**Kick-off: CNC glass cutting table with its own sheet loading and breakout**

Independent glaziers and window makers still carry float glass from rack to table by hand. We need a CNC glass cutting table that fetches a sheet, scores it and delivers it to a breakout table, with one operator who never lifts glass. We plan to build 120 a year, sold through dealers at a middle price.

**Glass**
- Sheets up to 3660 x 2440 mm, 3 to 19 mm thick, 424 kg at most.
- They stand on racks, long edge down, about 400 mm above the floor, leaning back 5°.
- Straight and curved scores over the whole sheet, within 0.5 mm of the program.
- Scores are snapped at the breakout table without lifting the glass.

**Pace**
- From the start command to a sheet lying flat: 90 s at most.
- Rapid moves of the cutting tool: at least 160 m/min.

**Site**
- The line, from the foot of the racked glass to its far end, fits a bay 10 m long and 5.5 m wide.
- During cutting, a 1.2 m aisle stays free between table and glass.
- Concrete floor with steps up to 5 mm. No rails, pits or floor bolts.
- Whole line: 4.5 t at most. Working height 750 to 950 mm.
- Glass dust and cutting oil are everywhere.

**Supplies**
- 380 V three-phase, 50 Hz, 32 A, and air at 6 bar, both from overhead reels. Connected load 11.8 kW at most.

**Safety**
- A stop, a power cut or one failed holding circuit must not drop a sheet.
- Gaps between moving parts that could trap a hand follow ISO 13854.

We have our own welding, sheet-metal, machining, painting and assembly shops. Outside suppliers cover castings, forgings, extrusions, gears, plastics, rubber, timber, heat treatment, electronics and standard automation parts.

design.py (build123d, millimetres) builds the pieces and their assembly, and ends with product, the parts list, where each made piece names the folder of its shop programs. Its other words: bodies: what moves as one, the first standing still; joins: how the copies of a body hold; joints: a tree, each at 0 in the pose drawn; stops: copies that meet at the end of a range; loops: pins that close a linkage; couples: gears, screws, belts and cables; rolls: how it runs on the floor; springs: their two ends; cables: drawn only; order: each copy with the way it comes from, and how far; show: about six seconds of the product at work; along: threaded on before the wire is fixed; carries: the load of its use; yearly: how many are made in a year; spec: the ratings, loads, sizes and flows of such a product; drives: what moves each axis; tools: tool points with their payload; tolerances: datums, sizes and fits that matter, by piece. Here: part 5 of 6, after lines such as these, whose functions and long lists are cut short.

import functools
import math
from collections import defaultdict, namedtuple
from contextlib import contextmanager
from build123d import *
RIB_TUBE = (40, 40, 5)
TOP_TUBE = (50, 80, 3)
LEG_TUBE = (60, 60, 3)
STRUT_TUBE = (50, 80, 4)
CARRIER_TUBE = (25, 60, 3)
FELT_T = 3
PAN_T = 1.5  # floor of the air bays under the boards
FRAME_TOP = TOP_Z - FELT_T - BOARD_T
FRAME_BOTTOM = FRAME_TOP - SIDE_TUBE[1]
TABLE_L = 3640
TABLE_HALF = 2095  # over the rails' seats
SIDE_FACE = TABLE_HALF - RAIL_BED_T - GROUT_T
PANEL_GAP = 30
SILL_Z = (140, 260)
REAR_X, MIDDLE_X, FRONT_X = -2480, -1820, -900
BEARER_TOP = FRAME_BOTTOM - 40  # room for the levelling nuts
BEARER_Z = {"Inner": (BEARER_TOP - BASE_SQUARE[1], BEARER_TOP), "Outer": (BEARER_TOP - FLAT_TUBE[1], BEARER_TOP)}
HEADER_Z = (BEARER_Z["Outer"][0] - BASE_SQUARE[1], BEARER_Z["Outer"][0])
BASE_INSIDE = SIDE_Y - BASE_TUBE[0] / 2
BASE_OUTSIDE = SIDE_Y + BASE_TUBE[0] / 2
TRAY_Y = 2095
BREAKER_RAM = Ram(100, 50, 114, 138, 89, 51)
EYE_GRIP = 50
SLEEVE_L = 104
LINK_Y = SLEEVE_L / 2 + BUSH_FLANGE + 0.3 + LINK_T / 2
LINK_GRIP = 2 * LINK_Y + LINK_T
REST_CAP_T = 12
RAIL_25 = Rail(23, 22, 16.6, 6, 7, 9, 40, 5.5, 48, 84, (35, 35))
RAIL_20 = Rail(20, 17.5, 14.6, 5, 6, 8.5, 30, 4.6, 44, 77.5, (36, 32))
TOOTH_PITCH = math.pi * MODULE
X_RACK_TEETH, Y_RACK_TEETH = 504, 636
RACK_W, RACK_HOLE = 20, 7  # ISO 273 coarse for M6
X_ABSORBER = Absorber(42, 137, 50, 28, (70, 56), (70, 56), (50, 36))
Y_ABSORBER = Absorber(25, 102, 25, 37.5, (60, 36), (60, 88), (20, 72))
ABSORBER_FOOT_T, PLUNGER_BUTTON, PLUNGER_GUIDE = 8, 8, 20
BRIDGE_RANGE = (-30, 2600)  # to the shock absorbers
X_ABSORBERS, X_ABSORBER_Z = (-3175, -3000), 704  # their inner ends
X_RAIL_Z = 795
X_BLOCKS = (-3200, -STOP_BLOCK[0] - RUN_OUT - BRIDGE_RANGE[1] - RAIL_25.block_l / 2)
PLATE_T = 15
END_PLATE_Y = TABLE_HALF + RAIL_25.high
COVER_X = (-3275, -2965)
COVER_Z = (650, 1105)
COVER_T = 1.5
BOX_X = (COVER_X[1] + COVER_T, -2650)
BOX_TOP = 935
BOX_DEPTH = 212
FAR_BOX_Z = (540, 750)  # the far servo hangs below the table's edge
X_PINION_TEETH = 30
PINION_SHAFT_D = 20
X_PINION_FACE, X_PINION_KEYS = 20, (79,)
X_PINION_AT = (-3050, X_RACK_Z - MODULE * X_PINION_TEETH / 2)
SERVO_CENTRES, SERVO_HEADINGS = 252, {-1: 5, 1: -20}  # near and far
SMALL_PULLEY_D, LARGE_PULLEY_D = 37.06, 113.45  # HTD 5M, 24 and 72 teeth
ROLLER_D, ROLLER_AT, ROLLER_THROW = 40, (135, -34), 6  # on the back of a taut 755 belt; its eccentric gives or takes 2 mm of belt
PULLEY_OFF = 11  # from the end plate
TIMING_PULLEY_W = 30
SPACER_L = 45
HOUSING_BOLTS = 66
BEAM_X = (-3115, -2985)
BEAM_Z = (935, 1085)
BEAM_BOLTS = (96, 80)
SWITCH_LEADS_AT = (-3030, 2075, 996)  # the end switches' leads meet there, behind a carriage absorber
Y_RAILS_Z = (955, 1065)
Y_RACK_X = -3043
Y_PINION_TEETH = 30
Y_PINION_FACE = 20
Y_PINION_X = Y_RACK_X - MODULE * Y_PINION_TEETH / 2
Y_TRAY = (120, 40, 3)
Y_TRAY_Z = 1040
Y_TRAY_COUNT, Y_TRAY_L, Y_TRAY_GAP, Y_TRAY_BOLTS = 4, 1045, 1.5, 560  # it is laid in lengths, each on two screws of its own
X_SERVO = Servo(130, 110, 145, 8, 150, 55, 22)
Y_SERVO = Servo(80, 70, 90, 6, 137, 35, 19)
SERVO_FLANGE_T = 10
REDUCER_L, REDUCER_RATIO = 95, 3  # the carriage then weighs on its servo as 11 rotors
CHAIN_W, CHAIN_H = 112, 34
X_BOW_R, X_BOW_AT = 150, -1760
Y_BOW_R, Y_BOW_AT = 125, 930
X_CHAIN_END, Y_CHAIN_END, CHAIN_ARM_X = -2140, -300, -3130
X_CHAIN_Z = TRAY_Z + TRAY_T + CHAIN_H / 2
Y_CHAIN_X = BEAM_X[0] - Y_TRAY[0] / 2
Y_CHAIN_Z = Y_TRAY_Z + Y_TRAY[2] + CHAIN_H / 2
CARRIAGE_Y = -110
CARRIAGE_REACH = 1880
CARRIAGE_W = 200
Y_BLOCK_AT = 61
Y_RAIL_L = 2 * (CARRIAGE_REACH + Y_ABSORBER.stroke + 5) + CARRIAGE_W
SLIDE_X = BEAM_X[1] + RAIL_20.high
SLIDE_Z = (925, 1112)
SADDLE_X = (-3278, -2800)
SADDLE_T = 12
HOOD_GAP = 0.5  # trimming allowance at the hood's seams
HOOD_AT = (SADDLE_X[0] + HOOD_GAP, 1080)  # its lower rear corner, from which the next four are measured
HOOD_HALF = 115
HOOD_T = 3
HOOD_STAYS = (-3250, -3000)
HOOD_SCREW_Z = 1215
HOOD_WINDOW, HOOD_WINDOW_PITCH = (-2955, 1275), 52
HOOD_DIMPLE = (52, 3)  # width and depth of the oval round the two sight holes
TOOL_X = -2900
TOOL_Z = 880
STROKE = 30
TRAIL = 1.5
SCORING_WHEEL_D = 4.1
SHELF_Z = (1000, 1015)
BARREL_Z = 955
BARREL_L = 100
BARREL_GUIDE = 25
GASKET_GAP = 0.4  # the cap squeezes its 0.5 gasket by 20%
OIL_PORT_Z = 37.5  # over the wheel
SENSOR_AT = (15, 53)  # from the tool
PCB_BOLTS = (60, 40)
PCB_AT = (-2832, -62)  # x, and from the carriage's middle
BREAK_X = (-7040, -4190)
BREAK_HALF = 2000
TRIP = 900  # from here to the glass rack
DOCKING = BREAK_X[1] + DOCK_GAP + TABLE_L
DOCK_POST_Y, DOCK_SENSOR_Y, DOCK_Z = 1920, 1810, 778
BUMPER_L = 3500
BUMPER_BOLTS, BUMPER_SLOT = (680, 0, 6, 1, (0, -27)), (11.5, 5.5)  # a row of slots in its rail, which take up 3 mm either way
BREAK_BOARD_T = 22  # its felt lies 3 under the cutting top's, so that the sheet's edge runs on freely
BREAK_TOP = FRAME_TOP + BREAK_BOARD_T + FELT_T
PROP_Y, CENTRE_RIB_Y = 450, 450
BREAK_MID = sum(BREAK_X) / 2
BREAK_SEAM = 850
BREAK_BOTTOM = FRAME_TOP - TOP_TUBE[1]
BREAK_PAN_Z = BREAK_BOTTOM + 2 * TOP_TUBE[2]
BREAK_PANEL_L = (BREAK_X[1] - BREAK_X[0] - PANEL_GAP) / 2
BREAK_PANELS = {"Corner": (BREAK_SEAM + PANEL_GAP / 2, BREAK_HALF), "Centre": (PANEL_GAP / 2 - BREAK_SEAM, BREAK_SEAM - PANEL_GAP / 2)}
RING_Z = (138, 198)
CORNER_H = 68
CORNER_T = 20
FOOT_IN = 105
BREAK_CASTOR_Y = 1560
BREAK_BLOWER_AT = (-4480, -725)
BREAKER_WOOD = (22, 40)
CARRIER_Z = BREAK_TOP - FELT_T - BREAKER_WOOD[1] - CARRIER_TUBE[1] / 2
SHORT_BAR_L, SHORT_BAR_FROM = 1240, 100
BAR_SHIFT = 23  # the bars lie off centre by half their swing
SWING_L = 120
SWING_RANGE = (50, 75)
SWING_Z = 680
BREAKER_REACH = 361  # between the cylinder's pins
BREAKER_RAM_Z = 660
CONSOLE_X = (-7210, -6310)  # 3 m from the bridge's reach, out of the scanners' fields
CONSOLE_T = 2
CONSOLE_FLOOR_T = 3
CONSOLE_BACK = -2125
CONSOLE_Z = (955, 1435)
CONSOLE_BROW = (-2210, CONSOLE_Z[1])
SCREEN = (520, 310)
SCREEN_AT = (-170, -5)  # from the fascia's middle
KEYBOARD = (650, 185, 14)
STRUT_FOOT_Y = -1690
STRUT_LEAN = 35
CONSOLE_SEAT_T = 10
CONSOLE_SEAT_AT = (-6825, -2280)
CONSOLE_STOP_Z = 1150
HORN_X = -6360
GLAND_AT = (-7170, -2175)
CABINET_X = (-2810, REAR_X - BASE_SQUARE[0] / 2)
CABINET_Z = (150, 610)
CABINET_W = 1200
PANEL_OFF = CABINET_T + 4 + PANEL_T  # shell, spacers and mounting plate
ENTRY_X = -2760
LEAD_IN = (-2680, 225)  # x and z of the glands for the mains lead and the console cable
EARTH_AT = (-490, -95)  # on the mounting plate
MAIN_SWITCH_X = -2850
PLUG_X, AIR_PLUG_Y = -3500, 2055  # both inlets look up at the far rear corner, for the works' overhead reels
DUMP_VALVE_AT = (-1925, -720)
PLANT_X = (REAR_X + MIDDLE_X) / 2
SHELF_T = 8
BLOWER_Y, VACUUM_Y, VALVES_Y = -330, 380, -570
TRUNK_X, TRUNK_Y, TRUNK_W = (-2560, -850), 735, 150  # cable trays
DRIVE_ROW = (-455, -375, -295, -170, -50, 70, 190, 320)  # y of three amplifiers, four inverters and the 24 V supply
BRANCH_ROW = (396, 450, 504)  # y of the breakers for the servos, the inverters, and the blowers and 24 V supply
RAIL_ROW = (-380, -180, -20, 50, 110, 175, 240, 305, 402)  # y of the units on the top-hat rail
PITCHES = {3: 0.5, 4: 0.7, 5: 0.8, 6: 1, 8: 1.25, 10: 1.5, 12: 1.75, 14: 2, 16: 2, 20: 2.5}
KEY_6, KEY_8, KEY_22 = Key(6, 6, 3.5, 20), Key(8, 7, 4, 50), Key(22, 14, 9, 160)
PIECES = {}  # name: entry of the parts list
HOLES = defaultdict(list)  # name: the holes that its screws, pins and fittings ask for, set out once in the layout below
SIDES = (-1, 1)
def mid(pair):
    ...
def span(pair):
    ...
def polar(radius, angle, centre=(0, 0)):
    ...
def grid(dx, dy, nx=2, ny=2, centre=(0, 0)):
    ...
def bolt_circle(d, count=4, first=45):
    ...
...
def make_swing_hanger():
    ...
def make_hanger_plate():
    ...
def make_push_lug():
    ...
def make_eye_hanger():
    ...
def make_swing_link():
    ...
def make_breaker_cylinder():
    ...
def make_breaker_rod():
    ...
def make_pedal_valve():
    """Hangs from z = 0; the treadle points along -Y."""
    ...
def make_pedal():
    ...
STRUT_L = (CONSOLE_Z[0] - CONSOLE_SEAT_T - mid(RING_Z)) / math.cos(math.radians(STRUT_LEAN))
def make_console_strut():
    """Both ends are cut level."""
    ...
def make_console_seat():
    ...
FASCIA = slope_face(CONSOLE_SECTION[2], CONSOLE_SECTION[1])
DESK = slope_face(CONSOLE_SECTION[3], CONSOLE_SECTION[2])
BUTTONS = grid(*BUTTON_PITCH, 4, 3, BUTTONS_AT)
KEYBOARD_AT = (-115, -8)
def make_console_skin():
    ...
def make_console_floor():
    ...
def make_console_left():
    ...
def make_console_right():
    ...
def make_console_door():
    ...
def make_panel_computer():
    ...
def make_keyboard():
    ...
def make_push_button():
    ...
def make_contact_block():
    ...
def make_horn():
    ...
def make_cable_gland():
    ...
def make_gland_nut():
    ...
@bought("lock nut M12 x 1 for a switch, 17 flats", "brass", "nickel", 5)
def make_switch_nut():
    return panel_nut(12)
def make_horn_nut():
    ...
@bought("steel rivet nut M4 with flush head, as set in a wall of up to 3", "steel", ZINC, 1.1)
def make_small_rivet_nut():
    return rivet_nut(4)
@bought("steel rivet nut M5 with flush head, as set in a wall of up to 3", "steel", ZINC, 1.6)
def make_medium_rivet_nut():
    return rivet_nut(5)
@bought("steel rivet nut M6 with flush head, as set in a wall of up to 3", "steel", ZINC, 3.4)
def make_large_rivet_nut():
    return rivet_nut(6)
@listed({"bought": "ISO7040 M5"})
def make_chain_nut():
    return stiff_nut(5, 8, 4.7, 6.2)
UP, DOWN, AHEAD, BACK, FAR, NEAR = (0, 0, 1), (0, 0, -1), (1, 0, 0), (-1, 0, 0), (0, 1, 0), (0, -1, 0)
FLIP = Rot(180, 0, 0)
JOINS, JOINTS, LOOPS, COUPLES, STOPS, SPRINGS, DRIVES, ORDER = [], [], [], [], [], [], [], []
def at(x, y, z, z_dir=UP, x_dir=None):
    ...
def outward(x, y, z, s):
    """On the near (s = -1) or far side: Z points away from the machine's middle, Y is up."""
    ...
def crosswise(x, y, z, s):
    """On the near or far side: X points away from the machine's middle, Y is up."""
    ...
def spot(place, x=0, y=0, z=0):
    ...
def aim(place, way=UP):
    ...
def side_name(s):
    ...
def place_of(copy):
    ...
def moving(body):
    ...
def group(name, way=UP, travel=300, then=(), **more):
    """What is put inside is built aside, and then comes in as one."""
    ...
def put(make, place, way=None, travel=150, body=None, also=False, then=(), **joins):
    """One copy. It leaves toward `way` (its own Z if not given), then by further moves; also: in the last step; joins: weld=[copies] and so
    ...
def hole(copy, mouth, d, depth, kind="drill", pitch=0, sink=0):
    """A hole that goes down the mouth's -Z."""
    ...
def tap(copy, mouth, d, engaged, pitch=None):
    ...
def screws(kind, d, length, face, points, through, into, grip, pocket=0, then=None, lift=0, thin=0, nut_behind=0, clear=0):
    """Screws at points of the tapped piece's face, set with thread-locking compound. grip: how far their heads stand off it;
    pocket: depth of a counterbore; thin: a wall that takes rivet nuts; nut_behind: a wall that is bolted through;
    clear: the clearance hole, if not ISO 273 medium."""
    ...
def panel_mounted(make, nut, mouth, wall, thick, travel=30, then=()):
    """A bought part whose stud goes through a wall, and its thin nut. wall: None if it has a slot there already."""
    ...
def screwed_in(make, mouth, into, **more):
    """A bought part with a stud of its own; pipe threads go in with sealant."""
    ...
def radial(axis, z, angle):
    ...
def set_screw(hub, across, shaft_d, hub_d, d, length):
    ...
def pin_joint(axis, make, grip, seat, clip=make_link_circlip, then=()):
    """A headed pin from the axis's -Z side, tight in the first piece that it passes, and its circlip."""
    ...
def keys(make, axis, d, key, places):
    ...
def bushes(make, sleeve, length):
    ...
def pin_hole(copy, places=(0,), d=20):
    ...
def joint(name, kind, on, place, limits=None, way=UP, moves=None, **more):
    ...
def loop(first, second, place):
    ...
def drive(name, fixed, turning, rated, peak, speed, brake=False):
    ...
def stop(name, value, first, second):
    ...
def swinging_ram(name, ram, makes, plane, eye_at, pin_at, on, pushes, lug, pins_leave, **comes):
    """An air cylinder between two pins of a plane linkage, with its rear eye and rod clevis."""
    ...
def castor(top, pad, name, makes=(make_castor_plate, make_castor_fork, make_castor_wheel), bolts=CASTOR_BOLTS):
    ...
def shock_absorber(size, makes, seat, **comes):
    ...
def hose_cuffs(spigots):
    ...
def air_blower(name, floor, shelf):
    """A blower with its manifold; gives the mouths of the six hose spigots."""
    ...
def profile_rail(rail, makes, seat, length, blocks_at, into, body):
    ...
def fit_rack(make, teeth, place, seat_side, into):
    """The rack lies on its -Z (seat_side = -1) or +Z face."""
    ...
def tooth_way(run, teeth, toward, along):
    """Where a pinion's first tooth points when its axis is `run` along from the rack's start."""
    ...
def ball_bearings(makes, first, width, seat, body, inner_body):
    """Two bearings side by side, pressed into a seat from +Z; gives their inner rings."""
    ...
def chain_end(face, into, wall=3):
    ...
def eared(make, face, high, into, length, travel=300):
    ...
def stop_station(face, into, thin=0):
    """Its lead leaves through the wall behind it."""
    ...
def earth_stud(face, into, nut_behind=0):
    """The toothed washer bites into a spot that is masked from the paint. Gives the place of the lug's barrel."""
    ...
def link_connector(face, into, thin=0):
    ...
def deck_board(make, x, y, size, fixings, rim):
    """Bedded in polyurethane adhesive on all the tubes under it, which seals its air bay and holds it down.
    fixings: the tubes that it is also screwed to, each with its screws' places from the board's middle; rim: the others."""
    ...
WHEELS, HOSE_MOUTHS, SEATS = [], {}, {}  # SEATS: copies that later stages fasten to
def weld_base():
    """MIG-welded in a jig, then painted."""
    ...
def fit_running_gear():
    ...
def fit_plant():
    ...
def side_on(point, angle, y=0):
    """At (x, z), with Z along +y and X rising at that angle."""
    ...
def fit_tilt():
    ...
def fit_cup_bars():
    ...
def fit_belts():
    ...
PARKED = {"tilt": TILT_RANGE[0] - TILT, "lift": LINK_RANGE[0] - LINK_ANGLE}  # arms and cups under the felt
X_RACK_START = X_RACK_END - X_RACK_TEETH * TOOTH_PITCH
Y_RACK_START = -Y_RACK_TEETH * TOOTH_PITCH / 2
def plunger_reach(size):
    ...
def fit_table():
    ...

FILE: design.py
def fit_guards_and_inlets():
    rear, z = SEATS["rear member"], mid((FRAME_BOTTOM, FRAME_TOP))
    back = at(-TABLE_L, 0, z, BACK, NEAR)
    put(make_safety_bumper, back)
    screws("Button", 5, 10, back, grid(*BUMPER_BOLTS), [], rear, 3)
    for s in SIDES:
        eared(make_dock_sensor, at(-TABLE_L, s * DOCK_SENSOR_Y, DOCK_Z, BACK, UP), 40, rear, 10)
        SEATS["dock buffer", s] = screwed_in(make_rest_buffer, place_of(SEATS["dock", s]) * Pos(0, 0, REST_CAP_T / 2), SEATS["dock", s])
        for hand in SIDES:
            bracket = SEATS["stop", s, hand]
            SEATS["station", s, hand] = stop_station(at(*spot(place_of(bracket)), (hand, 0, 0), UP) * Pos(0, 0, 3), bracket)
    eared(make_mains_plug, at(PLUG_X, SIDE_FACE, z, FAR, UP), 100, SEATS["side member", 1], 10)
    eared(make_air_plug, at(-TABLE_L, AIR_PLUG_Y, z, BACK, UP), 30, rear, 10)


CARRIAGE_RANGE = (-CARRIAGE_REACH - CARRIAGE_Y, CARRIAGE_REACH - CARRIAGE_Y)

def fit_bridge():
    joint("bridge", "slide", "base", at(X_BLOCKS[1], -TABLE_HALF - RAIL_25.h, X_RAIL_Z, AHEAD), BRIDGE_RANGE, after=PARKED)
    plates, pinions, axes, outer_y, edge_y = {}, {}, {}, END_PLATE_Y + PLATE_T, END_PLATE_Y + PLATE_T / 2
    for s in SIDES:
        name, out = f"{side_name(s)} pinion", (0, s, 0)
        first_tooth = tooth_way(X_PINION_AT[0] - X_RACK_START, X_PINION_TEETH, UP, AHEAD)
        axis = axes[s] = at(X_PINION_AT[0], s * (TABLE_HALF + 2), X_PINION_AT[1], out, first_tooth)
        face = outward(X_PINION_AT[0], outer_y, X_PINION_AT[1], s)
        with group(f"{side_name(s)} bridge end", out, 100):
            plates[s] = put(make_near_end_plate if s < 0 else make_far_end_plate, at(X_PINION_AT[0], s * (outer_y - PLATE_T / 2), X_PINION_AT[1], NEAR))
            housing = put(make_pinion_housing, face * FLIP)
            rings = ball_bearings((make_pinion_bearing_outer, make_pinion_bearing_inner), face * Pos(0, 0, -24), 12, housing, "bridge", name)
            retainer = put(make_bearing_retainer, face * Pos(0, 0, 1.5))
            screws("Cap", 5, 25, face * Pos(0, 0, -PLATE_T), bolt_circle(HOUSING_BOLTS), [retainer, plates[s]], housing, PLATE_T + 3)
            pinions[s] = put(make_bridge_pinion, axis, (0, -s, 0), body=name, press=rings)
        for block in SEATS["x blocks", s]:
            screws("Cap", 6, 22, place_of(block) * Pos(0, 0, RAIL_25.high), grid(*RAIL_25.bolts), [plates[s]], block, PLATE_T)
        for hand, x, value in zip(SIDES, X_ABSORBERS, BRIDGE_RANGE):
            seat = at(x, s * END_PLATE_Y, X_ABSORBER_Z, (0, -s, 0), (hand, 0, 0))
            body, plunger = shock_absorber(X_ABSORBER, (make_bridge_absorber, make_bridge_plunger), seat, way=DOWN, travel=200, then=[(0, s * 600, 0)])
            screws("Cap", 8, 25, seat * FLIP, grid(*X_ABSORBER.bolts, centre=(X_ABSORBER.foot[0] / 2, 0)), [plates[s]], body, PLATE_T)
            stop("bridge", value, plunger, SEATS["dog", s, hand])
        joint(name, "hinge", "bridge", at(X_PINION_AT[0], s * END_PLATE_Y, X_PINION_AT[1], FAR))
        COUPLES.append({"follows": name, "drive": "bridge", "ratio": -360 / (X_PINION_TEETH * TOOTH_PITCH), "between": [pinions[s], SEATS["x rack", s]]})

    beam = put(make_beam, at(mid(BEAM_X), 0, mid(BEAM_Z), FAR, BACK), UP, 200)
    for s in SIDES:
        screws("Cap", 10, 40, outward(mid(BEAM_X), END_PLATE_Y, mid(BEAM_Z), s), grid(*BEAM_BOLTS), [plates[s]], beam, PLATE_T)
    for _, y in grid(0, Y_TRAY_L + Y_TRAY_GAP, 1, Y_TRAY_COUNT):
        tray = put(make_beam_tray, at(Y_CHAIN_X, y, Y_TRAY_Z, NEAR), UP)
        screws("Sunk", 4, 10, at(BEAM_X[0], y, Y_TRAY_Z + 25, BACK), grid(Y_TRAY_BOLTS, 0, 2, 1), [tray], beam, Y_TRAY[2])
        if abs(Y_CHAIN_END - y) < Y_TRAY_L / 2:
            chain_end(at(Y_CHAIN_X, Y_CHAIN_END, Y_TRAY_Z + Y_TRAY[2], UP, FAR), tray)
    SEATS["y rack"] = fit_rack(make_carriage_rack, Y_RACK_TEETH, at(Y_RACK_X, Y_RACK_START, BEAM_Z[1] + RACK_W / 2, UP, FAR), -1, beam)
    SEATS["y blocks"] = [block for z in Y_RAILS_Z for block in profile_rail(
        RAIL_20, (make_carriage_rail, make_carriage_block), at(BEAM_X[1], 0, z, AHEAD), Y_RAIL_L,
        [CARRIAGE_Y + s * Y_BLOCK_AT for s in SIDES], beam, "carriage")]
    for s in SIDES:
        seat = at(BEAM_X[1], s * (CARRIAGE_REACH + CARRIAGE_W / 2 + plunger_reach(Y_ABSORBER)), mid(BEAM_Z), AHEAD, (0, -s, 0))
        body, SEATS["y plunger", s] = shock_absorber(Y_ABSORBER, (make_carriage_absorber, make_carriage_plunger), seat, travel=70)
        screws("Cap", 6, 20, seat, grid(*Y_ABSORBER.bolts, centre=(Y_ABSORBER.foot[0] / 2, 0)), [body], beam, ABSORBER_FOOT_T)
        x, y, z = SWITCH_LEADS_AT
        hole(beam, at(BEAM_X[1], s * y, z, AHEAD), 14, 8)
        hole(beam, at(x, s * y, BEAM_Z[0], DOWN), 8, 8)

    hang_z = X_CHAIN_Z + 2 * X_BOW_R + CHAIN_H / 2
    hanger = put(make_chain_arm, at(CHAIN_ARM_X, -END_PLATE_Y, hang_z, AHEAD), DOWN, 60)
    screws("Cap", 6, 16, at(CHAIN_ARM_X, -END_PLATE_Y, COVER_Z[0] + 28, FAR), grid(40, 0, 2, 1), [hanger], plates[-1], 4,
           then=lambda x, y: [(0, 120, 0), (0, 0, -300), (0, -600, 0)])
    chain_end(at(CHAIN_ARM_X, -TRAY_Y, hang_z, DOWN), hanger, 4)

    covers = {-1: (make_end_cover, make_cover_back, make_near_cover_front), 1: (make_far_end_cover, make_far_cover_back, make_far_cover_front)}
    for s, bottom in zip(SIDES, (COVER_Z[0], FAR_BOX_Z[0])):
        shoulder = axes[s] * Pos(0, 0, outer_y - TABLE_HALF - 2)
        with moving(f"{side_name(s)} pinion"):
            put(make_pulley_spacer, shoulder)
            keys(make_pinion_key, axes[s], PINION_SHAFT_D, KEY_6, X_PINION_KEYS)
            large = put(make_large_pulley, shoulder * Pos(0, 0, PULLEY_OFF))
            end = shoulder * Pos(0, 0, PULLEY_OFF + TIMING_PULLEY_W)
            screws("Cap", 6, 16, end * Pos(0, 0, -1), [(0, 0)], [put(make_pulley_washer, end * Pos(0, 0, 1.5))], pinions[s], 4)
        fit_bridge_servo(s, plates[s], large)

        section = crosswise(mid(COVER_X), END_PLATE_Y, COVER_Z[0], s)
        with group(f"{side_name(s)} end cover", (0, s, 0), 250):
            cover = put(covers[s][0], section)
            if s < 0:
                put(make_pulley_guard, Pos(-15, 0) * section, FAR, 200, weld=[cover])
            for make, hand in zip(covers[s][1:], SIDES):
                put(make, Pos(hand * (span(COVER_X) + COVER_T) / 2, 0) * section, (hand, 0, 0), weld=[cover])
        for z, way, pitch in zip((bottom, COVER_Z[1]), (DOWN, UP), (90, 240)):
            screws("Button", 5, 10, at(mid(COVER_X), s * edge_y, z, way), grid(pitch, 0, 2, 1), [cover], plates[s], COVER_T)

    section = crosswise(mid(BOX_X), END_PLATE_Y, COVER_Z[0], 1)
    with group("far box", FAR, 250):
        box = put(make_far_box, section)
        lid = put(make_far_box_lid, section, UP, weld=[box])
        put(make_far_box_end, section * Pos(0, 0, (span(BOX_X) + COVER_T) / 2), weld=[box, lid])
    for sheet, face in ((box, at(mid(BOX_X), edge_y, FAR_BOX_Z[0], DOWN)), (lid, at(mid(BOX_X), outer_y, FAR_BOX_Z[1] + 13, FAR))):
        screws("Button", 5, 10, face, grid(240, 0, 2, 1), [sheet], plates[1], COVER_T)

    with group("motor box", NEAR, 250):
        box = put(make_motor_box, at(BOX_X[0], -END_PLATE_Y - BOX_DEPTH / 2, COVER_Z[0], NEAR))
        lid = put(make_box_face, at(BOX_X[0], -END_PLATE_Y - BOX_DEPTH - COVER_T / 2, COVER_Z[0], NEAR), weld=[box])
        put(make_box_side, crosswise(BOX_X[0] + COVER_T / 2, END_PLATE_Y, COVER_Z[0], -1), BACK, weld=[box, lid])
    screws("Button", 5, 10, at(BOX_X[0] + 120, -edge_y, BOX_TOP - COVER_T), grid(160, 0, 2, 1), [box], plates[-1], COVER_T)
    screws("Button", 5, 10, at(BOX_X[1] - COVER_T, -edge_y, COVER_Z[0] + 50, AHEAD), [(0, 0)], [box], plates[-1], COVER_T)
    pan = put(make_box_tray, crosswise(mid(BOX_X), END_PLATE_Y, COVER_Z[0], -1), DOWN, 40)
    screws("Button", 5, 10, at(mid(BOX_X), -edge_y, COVER_Z[0], DOWN), grid(240, 0, 2, 1), [pan], plates[-1], COVER_T)


def fit_bridge_servo(s, end_plate, large):
    """Each end of the bridge has its own servo. The controller runs the two as a gantry, and squares it by their encoders."""
    side, out, outer_y = side_name(s), (0, s, 0), END_PLATE_Y + PLATE_T
    seat = outward(X_SERVO_AT[s][0], outer_y, X_SERVO_AT[s][1], s)
    for k, point in enumerate(bolt_circle(X_SERVO.circle)):
        put(make_motor_spacer, seat * Pos(*point), also=k > 0)
    flange = seat * Pos(0, 0, SPACER_L) * Rot(0, 180, 0)
    with group(f"{side} servo", out, 100):
        servo = put(make_bridge_servo, flange)
        with moving(f"{side} rotor"):
            shaft = put(make_bridge_rotor, flange, also=True)
            small = put(make_small_pulley, flange * Pos(0, 0, SPACER_L - PULLEY_OFF - TIMING_PULLEY_W))
            set_screw(small, radial(place_of(small), TIMING_PULLEY_W / 2, 90), X_SERVO.d, SMALL_PULLEY_D, 5, 5)  # ends under the teeth's roots, clear of the belt
    screws("Cap", 8, 65, seat, bolt_circle(X_SERVO.circle), [servo], end_plate, SPACER_L + SERVO_FLANGE_T)
    run = side_on(X_PINION_AT, SERVO_HEADINGS[s], s * (outer_y + PULLEY_OFF + TIMING_PULLEY_W / 2))
    belt = put(make_servo_belt, run, "wound")
    x, _, z = spot(run, *ROLLER_AT)
    stand = at(x, s * outer_y, z, out, aim(run, AHEAD))
    eccentric = put(make_roller_eccentric, stand)  # turned until each run pulls 400 N, then clamped
    roller = put(make_tension_roller, stand, body=f"{side} roller", also=True)
    screws("Cap", 8, 55, stand, [(ROLLER_THROW, 0)], [eccentric], end_plate, PULLEY_OFF + TIMING_PULLEY_W)
    for name, wheel, more in ((f"{side} rotor", small, {}), (f"{side} roller", roller, {"crossed": True})):
        joint(name, "hinge", "bridge", at(*spot(place_of(wheel)), FAR))
        COUPLES.append({"follows": name, "drive": f"{side} pinion", "between": [wheel, large], "belt": belt, **more})
    if s < 0:
        drive("bridge", servo, shaft, 915, 2730, 3000, brake=True)

def fit_carriage():
    y, deck = CARRIAGE_Y, SLIDE_Z[1] + SADDLE_T
    joint("carriage", "slide", "bridge", at(BEAM_X[1] + RAIL_20.h, y, Y_RAILS_Z[1], FAR), CARRIAGE_RANGE)

    def tool(z):
        return at(TOOL_X, y, z)

    with group("slide", AHEAD, 100):
        slide = put(make_slide_plate, at(SLIDE_X + PLATE_T / 2, y, mid(SLIDE_Z), AHEAD))
        shelf = put(make_head_shelf, tool(mid(SHELF_Z)), AHEAD)
        screws("Cap", 6, 30, at(SLIDE_X + PLATE_T, y, mid(SHELF_Z), BACK), [(-36, 0), (52, 0)], [slide], shelf, PLATE_T)
    for block in SEATS["y blocks"]:
        screws("Cap", 5, 20, place_of(block) * Pos(0, 0, RAIL_20.high), grid(*RAIL_20.bolts), [slide], block, PLATE_T)
    for s, value in zip(SIDES, CARRIAGE_RANGE):
        stop("carriage", value, slide, SEATS["y plunger", s])

    top = BARREL_Z + BARREL_L
    with group("scoring head", UP, 200):
        barrel = put(make_head_barrel, tool(BARREL_Z))
        hole(barrel, radial(tool(BARREL_Z), BARREL_GUIDE + 4, 180) * Pos(0, 0, 22), 2.5, 11)  # vents the room under the piston
        bush = put(make_head_bush, tool(BARREL_Z), DOWN, press=[barrel])
        spring = put(make_head_spring, tool(BARREL_Z + BARREL_GUIDE))
        with moving("stroke"):
            with group("piston"):
                piston = put(make_piston, tool(PISTON_Z))
                put(make_piston_seal, tool(top + GASKET_GAP - PISTON_H / 2), travel=20)
            with group("swivel", DOWN, 40):
                nose = put(make_head_nose, tool(TOOL_Z + 25))
                tap(nose, tool(PISTON_Z + 12), 8, 12)
                rings = ball_bearings((make_swivel_outer, make_swivel_inner), tool(TOOL_Z + 33) * FLIP, 4, nose, "stroke", "swivel")
                with moving("swivel"):
                    seat = put(make_tool_seat, tool(TOOL_Z + 10), DOWN, press=rings)
                    hole(seat, tool(TOOL_Z + 33), 1.6, 15)
                    holder = put(make_wheel_holder, tool(TOOL_Z), DOWN)
                    wheel = at(TOOL_X - TRAIL, y, TOOL_Z + SCORING_WHEEL_D / 2, FAR)
                    put(make_scoring_wheel, wheel, body="scoring wheel", also=True)
                    set_screw(seat, radial(tool(TOOL_Z), 14, 0), 5.98, 14, 3, 4)
        gasket = put(make_cap_gasket, tool(top + GASKET_GAP / 2))
        cap = put(make_head_cap, tool(top + GASKET_GAP))
        screws("Cap", 4, 20, tool(top), bolt_circle(37), [cap, gasket], barrel, 10 + GASKET_GAP)
        screwed_in(make_head_elbow, tool(top + GASKET_GAP + 10), cap)
    screws("Cap", 4, 20, tool(SHELF_Z[1]), bolt_circle(61), [barrel], shelf, 8)
    port = radial(tool(TOOL_Z), OIL_PORT_Z, 0) * Pos(0, 0, 12)  # oil runs down through the seat and the holder onto the wheel
    tap(nose, port, 5, 10)
    put(make_oil_nipple, port, travel=10, body="stroke")
    screwed_in(make_edge_sensor, tool(SHELF_Z[1]) * Pos(*SENSOR_AT), shelf)
    PIECES["Piston"]["threads"] = [{"male": True, "d": 8, "pitch": PITCHES[8], "from": [0, 0, 0], "to": [0, 0, 9]}]
    PIECES["Head nose"]["threads"] = []
    joint("stroke", "slide", "carriage", tool(BARREL_Z), (-STROKE, 0))
    joint("swivel", "hinge", "stroke", tool(TOOL_Z + 29))  # the trailing wheel steers itself along the score
    joint("scoring wheel", "hinge", "swivel", wheel)
    stop("stroke", 0, piston, cap)
    stop("stroke", -STROKE, piston, bush)
    SPRINGS.append({"copy": spring, "from": ["carriage", spot(tool(BARREL_Z + BARREL_GUIDE))], "to": ["stroke", spot(tool(top + GASKET_GAP - PISTON_H))]})
    drive("stroke", barrel, piston, 200, 200, 150)  # 295 N at 6 bar, less the spring and the seal
    SEATS["tool"] = holder

    base, flange = at(Y_PINION_X, y, deck, DOWN), at(Y_PINION_X, y, deck + REDUCER_L, DOWN)
    first_tooth = tooth_way(y - Y_RACK_START, Y_PINION_TEETH, AHEAD, FAR)
    with group("saddle", UP, 100):
        reducer = put(make_reducer, base)
        sun = put(make_reducer_input, base, body="carriage rotor", also=True)
        with moving("carriage pinion"):
            output = put(make_reducer_output, at(Y_PINION_X, y, deck, DOWN, first_tooth), also=True)
            pinion = put(make_carriage_pinion, at(Y_PINION_X, y, BEAM_Z[1] + 1, UP, first_tooth), DOWN)
            set_screw(pinion, radial(place_of(pinion), Y_PINION_FACE + 7, 90), Y_SERVO.d, 33, 5, 6)
        saddle = put(make_saddle, at(Y_PINION_X, y, deck - SADDLE_T / 2), DOWN)
        screws("Sunk", 6, 25, base, bolt_circle(Y_SERVO.circle), [saddle], reducer, SADDLE_T)
    screws("Cap", 6, 25, at(SLIDE_X + PLATE_T / 2, y, SLIDE_Z[1]), grid(0, Y_BLOCK_AT, 1, 3), [saddle], slide, SADDLE_T)
    servo = put(make_carriage_servo, flange, UP, 100)
    shaft = put(make_carriage_rotor, flange, body="carriage rotor", also=True)
    screws("Cap", 6, 20, flange * FLIP, bolt_circle(Y_SERVO.circle), [servo], reducer, SERVO_FLANGE_T)
    joint("carriage pinion", "hinge", "carriage", base * FLIP)
    joint("carriage rotor", "hinge", "carriage", flange * FLIP)
    COUPLES.append({"follows": "carriage pinion", "drive": "carriage", "ratio": -360 / (Y_PINION_TEETH * TOOTH_PITCH), "between": [pinion, SEATS["y rack"]]})
    COUPLES.append({"follows": "carriage rotor", "drive": "carriage pinion", "ratio": REDUCER_RATIO, "between": [sun, output], "unit": True})
    drive("carriage", servo, shaft, 225, 680, 3000)  # 2.4 N m x 3 on 30 mm, less 5%

    eared(make_pressure_valve, at(TOOL_X + 10, y - 55, deck), 40, saddle, 10)
    eared(make_oil_tank, at(TOOL_X + 10, y + 52, deck), 60, saddle, 10)
    seat = at(PCB_AT[0], y + PCB_AT[1], deck, UP, FAR)
    for k, point in enumerate(grid(*PCB_BOLTS)):
        put(make_board_spacer, seat * Pos(*point), travel=20, also=k > 0)
    screws("Cap", 3, 16, seat, grid(*PCB_BOLTS), [put(make_head_board, seat * Pos(0, 0, 6))], saddle, 7.6)
    post = put(make_chain_post, at(Y_CHAIN_X, y - 60, deck, AHEAD), UP)
    screws("Button", 5, 10, at(Y_CHAIN_X, y - 82, deck), grid(60, 0, 2, 1), [post], saddle, 3)
    chain_end(at(Y_CHAIN_X, y - 20, Y_CHAIN_Z + 2 * Y_BOW_R - CHAIN_H / 2, UP, FAR), post)
    stays = []
    for x in HOOD_STAYS:
        stays.append(put(make_hood_stay, at(x, y, deck, AHEAD), UP))
        screws("Button", 5, 10, at(x, y, deck), grid(0, 120, 1, 2), [stays[-1]], saddle, 3)
    back = put(make_hood_back, at(SADDLE_X[0] - 1, y, SLIDE_Z[1], AHEAD), BACK)
    screws("Button", 4, 10, at(SADDLE_X[0], y, deck - SADDLE_T / 2, BACK), grid(70, 0, 2, 1), [back], saddle, 2)
    for s, make in zip(SIDES, (make_near_hood, make_far_hood)):
        half = put(make, outward(HOOD_AT[0], s * y + HOOD_GAP, HOOD_AT[1], s))
        for x, stay in zip(HOOD_STAYS, stays):
            screws("Button", 5, 16, outward(x, s * y + HOOD_GAP + HOOD_HALF - HOOD_T, HOOD_SCREW_Z, s), [(0, 0)], [half], stay, HOOD_T, thin=3)
        for x, z in grid(0, HOOD_WINDOW_PITCH, 1, 2, HOOD_WINDOW) if s < 0 else ():  # sight holes for the oil level
            hole(half, at(x, y - HOOD_GAP - HOOD_HALF + HOOD_DIMPLE[1], z, NEAR), 25, HOOD_T)


def lay_chains():
    """Each chain's bend rolls along its tray at half the speed of its moving end."""
    bows = (("bridge", "base", make_bridge_chain, at(X_BOW_AT, -TRAY_Y, X_CHAIN_Z + X_BOW_R, NEAR)),
            ("carriage", "bridge", make_carriage_chain, at(Y_CHAIN_X, Y_BOW_AT, Y_CHAIN_Z + Y_BOW_R, AHEAD)))
    for axis, on, make, place in bows:
        put(make, place, "threaded", body=f"{axis} chain")
        joint(f"{axis} chain", "slide", on, place, way=AHEAD, lifts_off=True)
        COUPLES.append({"follows": f"{axis} chain", "drive": axis, "ratio": 0.5, "cable": True})


BAYS_X = [BREAK_MID + s * (PANEL_GAP + BREAK_PANEL_L) / 2 for s in SIDES]
BAYS_Y = (-mid(BREAK_PANELS["Corner"]), 0, mid(BREAK_PANELS["Corner"]))
BREAKERS = {"long breaker": (at(BREAK_MID, 0, 0, AHEAD), 1400, 180),  # X along the bar and Y up; where its swing links and its cylinder's eye stand
            "near breaker": (at(BREAK_MID, -BREAK_SEAM, 0, NEAR), 950, -260),
            "far breaker": (at(BREAK_MID, BREAK_SEAM, 0, NEAR), 950, -260)}


def fit_breakout():
    top_z, ring_z, flank = mid((BREAK_BOTTOM, FRAME_TOP)), mid(RING_Z), (PANEL_GAP + TOP_TUBE[0]) / 2
    legs_x, leg_y = (BREAK_X[0] + LEG_TUBE[0] / 2, BREAK_MID, BREAK_X[1] - LEG_TUBE[0] / 2), BREAK_HALF - LEG_TUBE[0] / 2
    tubes, ends, rings, pads, spigots = {}, {}, {}, {}, []

    def capped(make, cap, y, z, way, weld):
        tube = put(make, at(BREAK_MID, y, z, AHEAD), way, weld=weld)
        for s, x in zip(SIDES, BREAK_X):
            put(cap, at(x - 1.5 * s, y, z, AHEAD), (s, 0, 0), weld=[tube])
        return tube

    def over(place):
        """The top tube above a hanger."""
        x, y, _ = spot(place)
        if abs(x - BREAK_MID) < 2 * flank:
            return runners[1 + (x > BREAK_MID)]
        return tubes[BAYS_X[x > BREAK_MID], math.copysign(BREAK_SEAM + math.copysign(flank, abs(y) - BREAK_SEAM), y)]

    with group("breakout frame", BACK, 300):
        end_y = BREAK_HALF - TOP_TUBE[0] / 2
        ends[-1] = capped(make_top_end, make_top_cap, -end_y, top_z, UP, [])
        runners = [put(make_top_runner, at(x, 0, top_z, NEAR), UP, weld=[ends[-1]])
                   for x in (BREAK_X[0] + TOP_TUBE[0] / 2, BREAK_MID - flank, BREAK_MID + flank, BREAK_X[1] - TOP_TUBE[0] / 2)]
        ends[1] = capped(make_top_end, make_top_cap, end_y, top_z, FAR, runners)
        for x, pair in zip(BAYS_X, (runners[:2], runners[2:])):
            for s in SIDES:
                tubes[x, s * end_y] = ends[s]
                for y in (BREAK_SEAM - flank, BREAK_SEAM + flank):
                    tubes[x, s * y] = put(make_top_trimmer, at(x, s * y, top_z, AHEAD), UP, weld=pair)
                tubes[x, "centre", s] = put(make_bay_rib, at(x, s * CENTRE_RIB_Y, FRAME_TOP - RIB_TUBE[1] / 2, AHEAD), UP, weld=pair)
            for y in BAYS_Y:
                tubes[x, y] = put(make_bay_rib if y else make_seam_rib, at(x, y, FRAME_TOP - RIB_TUBE[1] / 2, AHEAD), UP, weld=pair)
                floor = put(make_corner_pan if y else make_centre_pan, at(x, y, BREAK_PAN_Z + PAN_T / 2), DOWN, weld=pair)
                spigots.append(put(make_hose_spigot, at(x, y, BREAK_PAN_Z, DOWN), weld=[floor]))
        for name, (plane, reach, eye) in BREAKERS.items():
            for s in SIDES:
                place = plane * Pos(eye, BREAKER_RAM_Z, s * (EYE_GRIP / 2 - 6))
                SEATS["lug", name, s] = pin_hole(put(make_eye_hanger, place, DOWN, weld=[over(place)]))
        leg_z = mid((RING_Z[1], BREAK_BOTTOM))
        for s in SIDES:
            legs = [put(make_leg, at(x, s * leg_y, leg_z), DOWN, weld=[ends[s]]) for x in legs_x]
            rings[s] = capped(make_ring_end, make_ring_cap, s * leg_y, ring_z, DOWN, legs)
            SEATS["corner leg", s] = legs[0]
        for x, above in zip(legs_x, (runners[0], None, runners[3])):
            makes = (make_socket_leg if x == legs_x[2] else make_leg, make_leg)
            legs = [put(make, at(x, s * BREAK_SEAM, leg_z), DOWN, weld=[above]) for s, make in zip(SIDES, makes) if above]
            rings[x] = put(make_ring_runner if above else make_middle_ring_runner, at(x, 0, ring_z, NEAR), DOWN, weld=[rings[-1], rings[1], *legs])
            for s in SIDES if above else ():
                pads[x, s] = put(make_ring_pad, at(x, s * BREAK_CASTOR_Y, RING_Z[0] - 4), DOWN, weld=[rings[x]])
        ties = [put(make_ring_tie, at(mid(pair), s * BREAK_SEAM, ring_z, AHEAD), DOWN, weld=[rings[x] for x in pair])
                for s in SIDES for pair in (legs_x[1:], legs_x[:2])]
        shelf = put(make_blower_shelf, at(*BREAK_BLOWER_AT, RING_Z[1] + SHELF_T / 2), then=[(0, 200, 0), (700, 0, 0)], weld=[ties[0], rings[legs_x[2]]])
        lean = (0, *polar(1, 90 + STRUT_LEAN))
        foot = at(BREAK_X[0] - STRUT_TUBE[0] / 2, STRUT_FOOT_Y, ring_z, lean)
        strut = put(make_console_strut, foot * Pos(0, 0, STRUT_L / 2), BACK, weld=[rings[legs_x[0]], SEATS["corner leg", -1]])
        SEATS["console"] = put(make_console_seat, at(*CONSOLE_SEAT_AT, CONSOLE_Z[0] - CONSOLE_SEAT_T / 2), weld=[strut])

    for k, (side, s) in enumerate(((0, -1), (1, -1), (1, 1), (0, 1))):
        corner, runner_x = Location((BREAK_X[side], s * BREAK_HALF, RING_Z[0]), (0, 0, 90 * k)), legs_x[2 * side]
        with group(f"corner {k + 1}", DOWN, 60):
            shoe = put(make_corner_plate, corner * Pos(0, 0, -CORNER_T / 2))
            put(make_corner_skirt, corner * Pos(0, 0, -CORNER_H / 2), DOWN, weld=[shoe])
        legs_of_corner = ([(x, -30) for x in (120, 320)], [(30, -y) for y in (120, 320)])
        for points, tube in zip(legs_of_corner, (rings[s], rings[runner_x])[::-1 if k % 2 else 1]):
            screws("Cap", 6, 35, corner * FLIP, points, [shoe], tube, CORNER_T, thin=LEG_TUBE[2])
        tap(shoe, corner * Pos(FOOT_IN, FOOT_IN), 20, CORNER_T)
        put(make_levelling_foot, corner * Pos(FOOT_IN, FOOT_IN, -RING_Z[0]), DOWN, 260)
        put(make_lock_nut, corner * Pos(FOOT_IN, FOOT_IN), travel=250)
        castor(at(runner_x, s * BREAK_CASTOR_Y, RING_Z[0] - 8, UP, NEAR), pads[runner_x, s], f"breakout castor {k + 1}")
    pedals = [(at(BREAK_MID, -leg_y, RING_Z[0]), rings[-1])] + [(at(legs_x[0], s * BREAK_SEAM, RING_Z[0], UP, NEAR), rings[legs_x[0]]) for s in SIDES]
    for place, tube in pedals:
        valve = put(make_pedal_valve, place, DOWN, 40)
        put(make_pedal, place, also=True)
        screws("Cap", 6, 16, place * FLIP, grid(106, 0, 2, 1), [valve], tube, 4, thin=LEG_TUBE[2])
    SEATS["link", "breakout"] = link_connector(at(legs_x[2], LEG_TUBE[0] / 2 - BREAK_SEAM, BEARER_Z["Inner"][0] - LINK_AXIS, FAR), legs[0], LEG_TUBE[2])
    HOSE_MOUTHS["breakout"] = air_blower("breakout", at(*BREAK_BLOWER_AT, RING_Z[1] + SHELF_T, UP, BACK), shelf)
    hose_cuffs(spigots)
    SEATS["earth", "breakout"] = earth_stud(place_of(shelf) * Pos(170, 25, SHELF_T / 2), shelf)

    for name, (plane, reach, eye) in BREAKERS.items():
        whole = name == "long breaker"
        halves = [(make_short_carrier, make_short_breaker, s * (SHORT_BAR_FROM + SHORT_BAR_L / 2), 2) for s in SIDES]
        parts = [(make_long_carrier, make_long_breaker, 0, 5)] if whole else halves
        aside = (-300, 0, 0) if whole else (0, spot(plane)[1] / 3, 0)
        with group(name, DOWN, 213, [aside, aim(plane, (-4200, 0, 0))]), moving(name):
            carriers = [put(parts[0][0], plane * at(parts[0][2] + BAR_SHIFT, CARRIER_Z, 0, AHEAD, DOWN))]
            if not whole:
                yoke = put(make_breaker_yoke, plane * Pos(BAR_SHIFT, CARRIER_BOTTOM), DOWN, weld=carriers)
                carriers.append(put(make_short_carrier, plane * at(parts[1][2] + BAR_SHIFT, CARRIER_Z, 0, AHEAD, DOWN), UP, weld=[yoke]))
            pin_hole(put(make_push_lug, plane * Pos(eye - BREAKER_REACH, BREAKER_RAM_Z), DOWN, weld=carriers[:1]))
            sleeves = []
            for s, carrier in zip(SIDES, (carriers[0], carriers[-1])):
                lug = put(make_swing_lug, plane * Pos(s * reach, SWING_Z), DOWN, weld=[carrier])
                sleeves.append(put(make_link_sleeve, place_of(lug), weld=[lug]))
            for sleeve in sleeves:
                bushes(make_link_bush, sleeve, SLEEVE_L)
            for (_, make, x, count), carrier in zip(parts, carriers):
                seat = plane * at(x + BAR_SHIFT, CARRIER_Z + CARRIER_TUBE[1] / 2, 0, FAR)
                facing = put(make, seat * Pos(0, 0, BREAKER_WOOD[1] / 2))
                screws("Sunk", 5, 50, seat, grid(900, 0, count, 1), [facing], carrier, BREAKER_WOOD[1], thin=CARRIER_TUBE[2])
        for s, links in zip(SIDES, (f"{name} swing", f"{name} trail")):
            pivot = plane * Pos(s * reach + SWING_PIVOT[0], SWING_PIVOT[1])
            ceiling = pivot * at(0, BREAK_BOTTOM - SWING_PIVOT[1], 0, NEAR)
            with group(f"{links} hanger", DOWN, 60):
                top = put(make_hanger_plate, ceiling * Pos(0, 0, 4))
                cheeks = [put(make_swing_hanger, pivot * Pos(0, 0, 22 * hand), DOWN, weld=[top]) for hand in SIDES]
                bushes(make_link_bush, put(make_link_sleeve, pivot, weld=cheeks), SLEEVE_L)
            for hand in SIDES:
                screws("Cap", 6, 20, ceiling, grid(70, 0, 2, 1, (-70, hand * flank)), [top], over(ceiling * Pos(0, hand * flank)), 8, thin=TOP_TUBE[2])
            axis = pivot * Rot(0, 0, SWING_RANGE[0])
            with moving(links):
                bars = [pin_hole(put(make_swing_link, axis * Pos(0, 0, hand * LINK_Y), aim(axis, (0, 0, hand)), 30), (0, SWING_L)) for hand in SIDES]
                for x in (0, SWING_L):
                    pin_joint(axis * Pos(x, 0), make_link_pin, LINK_GRIP, bars[0])
            joint(links, "hinge", "breakout", axis, (0, span(SWING_RANGE)) if s < 0 else None)
        joint(name, "hinge", f"{name} swing", plane * Pos(-reach, SWING_Z))
        loop(f"{name} trail", name, plane * Pos(reach, SWING_Z))
        ram = swinging_ram(name, BREAKER_RAM, (make_breaker_cylinder, make_breaker_rod), plane, (eye, BREAKER_RAM_Z), (eye - BREAKER_REACH, BREAKER_RAM_Z),
                           "breakout", name, SEATS["lug", name, -1], [(0, 0, -250), (-3000, 0, 0)], way=DOWN, travel=120)
        drive(f"{name} swing", *ram, 410, 520, 30)  # 4712 N x tan 50 lift the bar with 5.6 kN at the start, less friction

    for s in SIDES:  # the middle legs go in after the breaker bars
        floor = at(BREAK_MID, s * PROP_Y, 0)
        with group(f"{side_name(s)} middle leg", BACK, 300):
            shoe = put(make_leg_shoe, floor * Pos(0, 0, mid((RING_Z[1], PROP_Z[0]))))
            leg = put(make_middle_leg, floor * Pos(0, 0, mid(PROP_Z)), weld=[shoe])
            head = put(make_leg_head, floor * Pos(0, 0, mid((PROP_Z[1], BREAK_BOTTOM))), weld=[leg])
        for hand, runner in zip(SIDES, runners[1:3]):
            screws("Cap", 6, 20, floor * Pos(hand * flank, 0, BREAK_BOTTOM) * FLIP, grid(0, 92, 1, 2), [head], runner, 8, thin=TOP_TUBE[2])
        hole(rings[BREAK_MID], floor * Pos(0, 0, RING_Z[1]), 22, LEG_TUBE[1])
        tap(shoe, floor * Pos(0, 0, PROP_Z[0]), 20, CORNER_T)
        with group(f"{side_name(s)} middle foot", DOWN, 260):
            put(make_levelling_foot, floor)
            put(make_lock_nut, floor * Pos(0, 0, RING_Z[0]) * FLIP, UP, 260)
    stop("breakout", DOCKING, runners[3], SEATS["dock buffer", -1])

    for x, pair in zip(BAYS_X, (runners[:2], runners[2:])):
        for y in BAYS_Y:
            width = span(BREAK_PANELS["Corner"]) if y else span(BREAK_PANELS["Centre"]) / 2
            boards = []
            for centre, rim in [(y, pair)] if y else [(s * width / 2, [*pair, tubes[x, "centre", s]]) for s in SIDES]:
                rows = [s * (width - TOP_TUBE[0]) / 2 for s in SIDES] + [0] * bool(y)
                fixings = [(tubes.get((x, centre + dy), tubes[x, y]), grid(550, 0, 3, 1, (0, dy))) for dy in rows]
                boards.append(deck_board(make_corner_board if y else make_centre_board, x, centre, (BREAK_PANEL_L, width, BREAK_BOARD_T), fixings, rim))
            put(make_corner_felt if y else make_centre_felt, at(x, y, BREAK_TOP - FELT_T / 2), travel=20, glue=boards)


CONSOLE = at(mid(CONSOLE_X), CONSOLE_BACK, CONSOLE_Z[0], AHEAD)


def fit_console():
    fascia, desk = CONSOLE * FASCIA.location, CONSOLE * DESK.location
    with group("console"):
        skin = put(make_console_skin, CONSOLE)
        floor = put(make_console_floor, CONSOLE, DOWN, weld=[skin])
        sides = [put(make, CONSOLE * Pos(0, 0, s * (span(CONSOLE_X) - CONSOLE_T) / 2), (s, 0, 0), weld=[skin, floor])
                 for s, make in zip(SIDES, (make_console_left, make_console_right))]
    screws("Cap", 6, 22, at(*CONSOLE_SEAT_AT, CONSOLE_Z[0], DOWN), grid(570, 170), [SEATS["console"]], floor, CONSOLE_SEAT_T, thin=CONSOLE_FLOOR_T)
    screen = fascia * Pos(*SCREEN_AT)
    screws("Sunk", 4, 16, screen, grid(SCREEN[0] - 18, SCREEN[1] - 18), [put(make_panel_computer, screen, travel=60)], skin, 5, thin=CONSOLE_T)
    keys = desk * Pos(*KEYBOARD_AT)
    screws("Sunk", 4, 25, keys, grid(KEYBOARD[0] - 20, KEYBOARD[1] - 30), [put(make_keyboard, keys, travel=30)], skin, KEYBOARD[2], thin=CONSOLE_T)
    for k, point in enumerate(BUTTONS):
        put(make_push_button, fascia * Pos(*point), travel=30, also=k > 0)
    for k, point in enumerate(BUTTONS):
        behind = fascia * Pos(*point, -CONSOLE_T)
        hole(put(make_contact_block, behind, aim(behind, DOWN), 20, also=k > 0), behind, 22, 15, "tap", 1)
    panel_mounted(make_horn, make_horn_nut, at(HORN_X, mid((CONSOLE_BACK, CONSOLE_BROW[0])), CONSOLE_Z[1]), skin, CONSOLE_T)
    panel_mounted(make_cable_gland, make_gland_nut, at(*GLAND_AT, CONSOLE_Z[0], DOWN), floor, CONSOLE_FLOOR_T, 50, [(0, 400, 0)])
    SEATS["console station"] = stop_station(at(CONSOLE_X[0], CONSOLE_BACK - 62, CONSOLE_STOP_Z, BACK), sides[0], CONSOLE_T)
    hole(sides[0], SEATS["console station"], 12, CONSOLE_T, "clear")
    opening = at(mid(CONSOLE_X), CONSOLE_BACK, mid(CONSOLE_Z), FAR, BACK)
    door = put(make_console_door, opening * Pos(0, 0, COVER_T / 2))
    for s, lip, wall in zip(SIDES, (floor, skin), (CONSOLE_FLOOR_T, CONSOLE_T)):
        screws("Button", 4, 12, opening, grid(800, 0, 2, 1, (0, s * (span(CONSOLE_Z) / 2 - 14))), [door], lip, COVER_T, thin=wall)


weld_base()
fit_running_gear()
fit_plant()
fit_tilt()
fit_cup_bars()
fit_belts()
fit_table()
fit_guards_and_inlets()
with moving("bridge"):
    fit_bridge()
with moving("carriage"):
    fit_carriage()
lay_chains()
# The breakout table has no guide: it stands still on the floor, and the machine drives away and backs up to it
joint("breakout", "slide", "base", at(BREAK_X[1], 0, 0, BACK), (DOCKING, TRIP), loose=True, after={**PARKED, "bridge": BRIDGE_RANGE[1]})
with moving("breakout"):
    fit_breakout()
    fit_console()
ORDER[0] = {"put": ORDER[0]["put"]}

for piece, entry in PIECES.items():  # the tapped holes of bought units
    if "threads" in entry:
        taps = {tuple(round(v, 1) for v in h.at): h for h in HOLES[piece] if h.kind == "tap"}
        entry["threads"] += [{"male": False, "d": h.d, "pitch": h.pitch, "from": list(h.at), "to": list(h.at + h.along * h.depth)} for h in taps.values()]


# ---------------------------------------------------------------- cables, tubes and hoses

CABLES = []
POWER, SIGNAL, AIR, EARTH = "black rubber", "#3c3c3c rubber", "#202428 plastic", "#7fb03a plastic"
PANEL_X = CABINET_X[1] - PANEL_OFF
DUCT_Z, RAIL_Z = mid(CABINET_Z) - 45, mid(CABINET_Z) - 135
TRUNK_Z = SILL_Z[1] + 11
UNDER_TOP_Z = mid((BEARER_TOP, FRAME_BOTTOM))
AMPLIFIER_ROW, INVERTER_ROW, SUPPLY_Y = DRIVE_ROW[:3], DRIVE_ROW[3:7], DRIVE_ROW[7]
AMPLIFIERS = [(PANEL_X - 180, y) for y in AMPLIFIER_ROW]  # the units' fronts
INVERTERS = [(PANEL_X - 150, y) for y in INVERTER_ROW]
TERMINALS, PLC, RADIO, SAFETY_RELAY, *CONTACTORS, BREAKER = [(PANEL_X - 4.5 - deep, y) for deep, y in zip((45, 85, 60, 115, 100, 100, 100, 100, 75), RAIL_ROW)]


def lay(d, finish, *way):
    """way: corners (x, y, z and a radius if it isn't the usual one); a body's name says what the corners after it are tied to."""
    body, corners, through = "base", [], []
    for item in way:
        if isinstance(item, str):
            body = item
        else:
            corners.append((body, Vector(*item[:3]), item[3] if len(item) > 3 else 3.2 * d))
    legs = [b[1] - a[1] for a, b in zip(corners, corners[1:])]
    cuts = [0, *(c[2] * math.tan(math.radians(a.get_angle(b) / 2)) for c, a, b in zip(corners[1:], legs, legs[1:])), 0]
    room = [min(1, leg.length / (a + b + 0.01)) for leg, a, b in zip(legs, cuts, cuts[1:])]
    cuts = [cut * min(room[max(k - 1, 0):k + 1]) for k, cut in enumerate(cuts)]
    for k, leg in enumerate(legs):
        along = leg.normalized()
        for body, point in ((corners[k][0], corners[k][1] + along * cuts[k]), (corners[k + 1][0], corners[k + 1][1] - along * cuts[k + 1])):
            if not through or math.dist(through[-1][1], point) > 1:
                through.append([body, [round(v, 2) for v in point], [round(v, 4) for v in along]])
    CABLES.append({"d": d, "finish": finish, "through": through})


def from_cabinet(unit, z, y, across=0, column=0):
    """From a unit's front, out through the side entry, as far as y."""
    x = ENTRY_X - 13 * column
    return [(unit[0], unit[1] + across, z), (x, unit[1] + across, z), (x, y, z)]


def through_gland(unit, y):
    x, z = LEAD_IN
    return [(*unit, z), (x, unit[1], z), (x, y, z)]


def lane(s, k):
    return s * (TRUNK_Y - 62 + 9 * k)


def into_trunk(unit, z, y, **more):
    return [*from_cabinet(unit, z, y, **more), (TRUNK_X[0] - 40, y, TRUNK_Z)]


def from_valve(station, port, y, z=340):
    x, port_y = PLANT_X + 30 * (station - 2.5) + 9 * port, VALVES_Y + 25 * port + 20
    return [(x, port_y, SILL_Z[0] + 70), (x, port_y, z), (x, y, z)]


def under_top(unit, z, y, **more):
    """Up from the side entry to the clips under the table's frame."""
    way = from_cabinet(unit, z, y, **more)
    return [*way, (*way[-1][:2], UNDER_TOP_Z)]


def switch_lead(face, hand):
    """The last 30 mm to one end of a cylinder switch."""
    return [spot(face, hand * x, 0, 4) for x in (45, 15)]


def bridge_chain(across, layer=0):
    y, radius = across - TRAY_Y, X_BOW_R + layer
    turn, low, top = X_BOW_AT + radius, X_CHAIN_Z - layer, X_CHAIN_Z + 2 * X_BOW_R + layer
    return [(X_CHAIN_END + 30, y, low), "bridge chain", (turn, y, low, radius), (turn, y, top, radius), "bridge", (CHAIN_ARM_X + 30, y, top)]


def carriage_chain(across):
    x, turn, top = Y_CHAIN_X + across, Y_BOW_AT + Y_BOW_R, Y_CHAIN_Z + 2 * Y_BOW_R
    return [(x, Y_CHAIN_END + 30, Y_CHAIN_Z), "carriage chain", (x, turn, Y_CHAIN_Z, Y_BOW_R), (x, turn, top, Y_BOW_R), "carriage", (x, CARRIAGE_Y + 10, top)]

def wire_cabinet():
    y, z, inlet_y = BASE_OUTSIDE + 40, mid(HEADER_Z) - 50, SIDE_FACE + 30
    x = MAIN_SWITCH_X - 25
    lay(20, POWER, (PLUG_X, inlet_y, FRAME_BOTTOM + 5), (PLUG_X, inlet_y, z - 100), (x, y, z - 100), (x, y, z))
    x = MAIN_SWITCH_X + 25
    lay(20, POWER, *through_gland(BREAKER, 900), (x, y - 200, LEAD_IN[1]), (x, y, LEAD_IN[1]), (x, y, z))
    lug = SEATS["earth", "base"]
    lay(4, EARTH, *from_cabinet(TERMINALS, 240, lug[1], across=40), (ENTRY_X, *lug[1:]), lug)
    lay(4, EARTH, (PANEL_X - 20, TERMINALS[1] - 75, RAIL_Z), (PANEL_X - 20, EARTH_AT[0] - 16, RAIL_Z),
        (PANEL_X - 3, EARTH_AT[0] - 16, mid(CABINET_Z) + EARTH_AT[1]))
    y, lug = TERMINALS[1] - 65, SEATS["earth", "shell"]
    lay(4, EARTH, (TERMINALS[0], y, 222), (TERMINALS[0] - 60, y, 222), (*lug[:2], lug[2] + 35), lug)
    y, lug = TERMINALS[1] - 55, SEATS["earth", "door"]
    lay(4, EARTH, (TERMINALS[0], y, 222), (TERMINALS[0] - 60, y, 222), (lug[0] + 22, y + 250, 180), (lug[0] + 22, *lug[1:]), lug)  # long enough to set the door down
    tops = dict(zip(RAIL_ROW, (27.5, 47.5, 45, 50, 45, 45, 45, 45, 42.5)))
    ends = {**{y: RAIL_Z + top for y, top in tops.items()}, **{y: DUCT_Z + 60 for y in DRIVE_ROW}, **{y: DUCT_Z + 97.5 for y in BRANCH_ROW}}
    feeds = {SUPPLY_Y: [*RAIL_ROW[:4], *AMPLIFIER_ROW], PLC[1]: [*AMPLIFIER_ROW, *INVERTER_ROW, TERMINALS[1], RADIO[1], *RAIL_ROW[6:8]],
             SAFETY_RELAY[1]: [TERMINALS[1], *RAIL_ROW[4:8], *AMPLIFIER_ROW, *INVERTER_ROW],
             BREAKER[1]: [RAIL_ROW[4], BRANCH_ROW[2]], RAIL_ROW[4]: RAIL_ROW[5:6], RAIL_ROW[5]: BRANCH_ROW[:2],
             BRANCH_ROW[0]: AMPLIFIER_ROW, BRANCH_ROW[1]: INVERTER_ROW, BRANCH_ROW[2]: [*RAIL_ROW[6:8], SUPPLY_Y]}
    for layer, (source, loads) in enumerate(feeds.items()):
        for load in loads:
            x, (a, b) = PANEL_X - 20 - 5 * layer, (50 * round(y / 50) for y in (source, load))  # through the duct's slots
            lay(5, SIGNAL, (x, a, ends[source]), *([(x, a, DUCT_Z), (x, b, DUCT_Z)] if a != b else []), (x, b, ends[load]))
    for s in SIDES:
        x, y, z = CABINET_X[1] - 100 + 10 * s, s * (CABINET_W / 2 - 12), CABINET_Z[1] - 25
        lay(4, SIGNAL, (x, SUPPLY_Y, z - 30), (x, SUPPLY_Y, z), (x, y, z), (x, y, z - 25))


def wire_guards():
    rear, y = -TABLE_L - 25, 50 - BUMPER_L / 2
    lay(5, SIGNAL, *under_top(SAFETY_RELAY, 261, y), (rear, y, UNDER_TOP_Z), (rear, y, DOCK_Z - 23.5))
    for s in SIDES:
        last, first = (SEATS["station", s, hand] for hand in SIDES)
        y = s * (BASE_INSIDE - 20)
        lay(5, SIGNAL, *under_top(SAFETY_RELAY, 268, y), spot(last, -3, 0, -80), spot(last, -3))
        lay(5, SIGNAL, *[spot(face, up, 0, -back) for face, order in ((last, 1), (first, -1)) for up, back in ((3, 0), (3, 80), (16, 200))[::order]])
        y = s * (BASE_INSIDE - 40)
        lay(5, SIGNAL, *under_top(PLC, 236, y, across=70 * s, column=1), (rear + 70, y, UNDER_TOP_Z),
            (rear, s * DOCK_SENSOR_Y, UNDER_TOP_Z), (rear, s * DOCK_SENSOR_Y, DOCK_Z - 15))
        lead = switch_lead(SEATS["jack switch", s], 1)
        lay(4, SIGNAL, *from_cabinet(PLC, 290, lead[0][1], across=70 * s, column=1), (*lead[0][:2], 290), lead[1])
    for x, k, z in ((REAR_X, 12, 242), (FRONT_X, 9, 248)):
        y, lead = lane(-1, k), switch_lead(SEATS["lifter switch", x], -1)
        lay(4, SIGNAL, *into_trunk(PLC, z, y, across=-70, column=1), (x, y, TRUNK_Z), (x, y, lead[0][2]), *lead)
    (x, valve_y), y, z = DUMP_VALVE_AT, lane(-1, 7), SILL_Z[0] + 75
    lay(6, SIGNAL, *into_trunk(SAFETY_RELAY, 275, y), (x, y, TRUNK_Z), (x, y, 320), (x, valve_y + 90, 320), (x, valve_y + 90, z), (x, valve_y + 40, z))
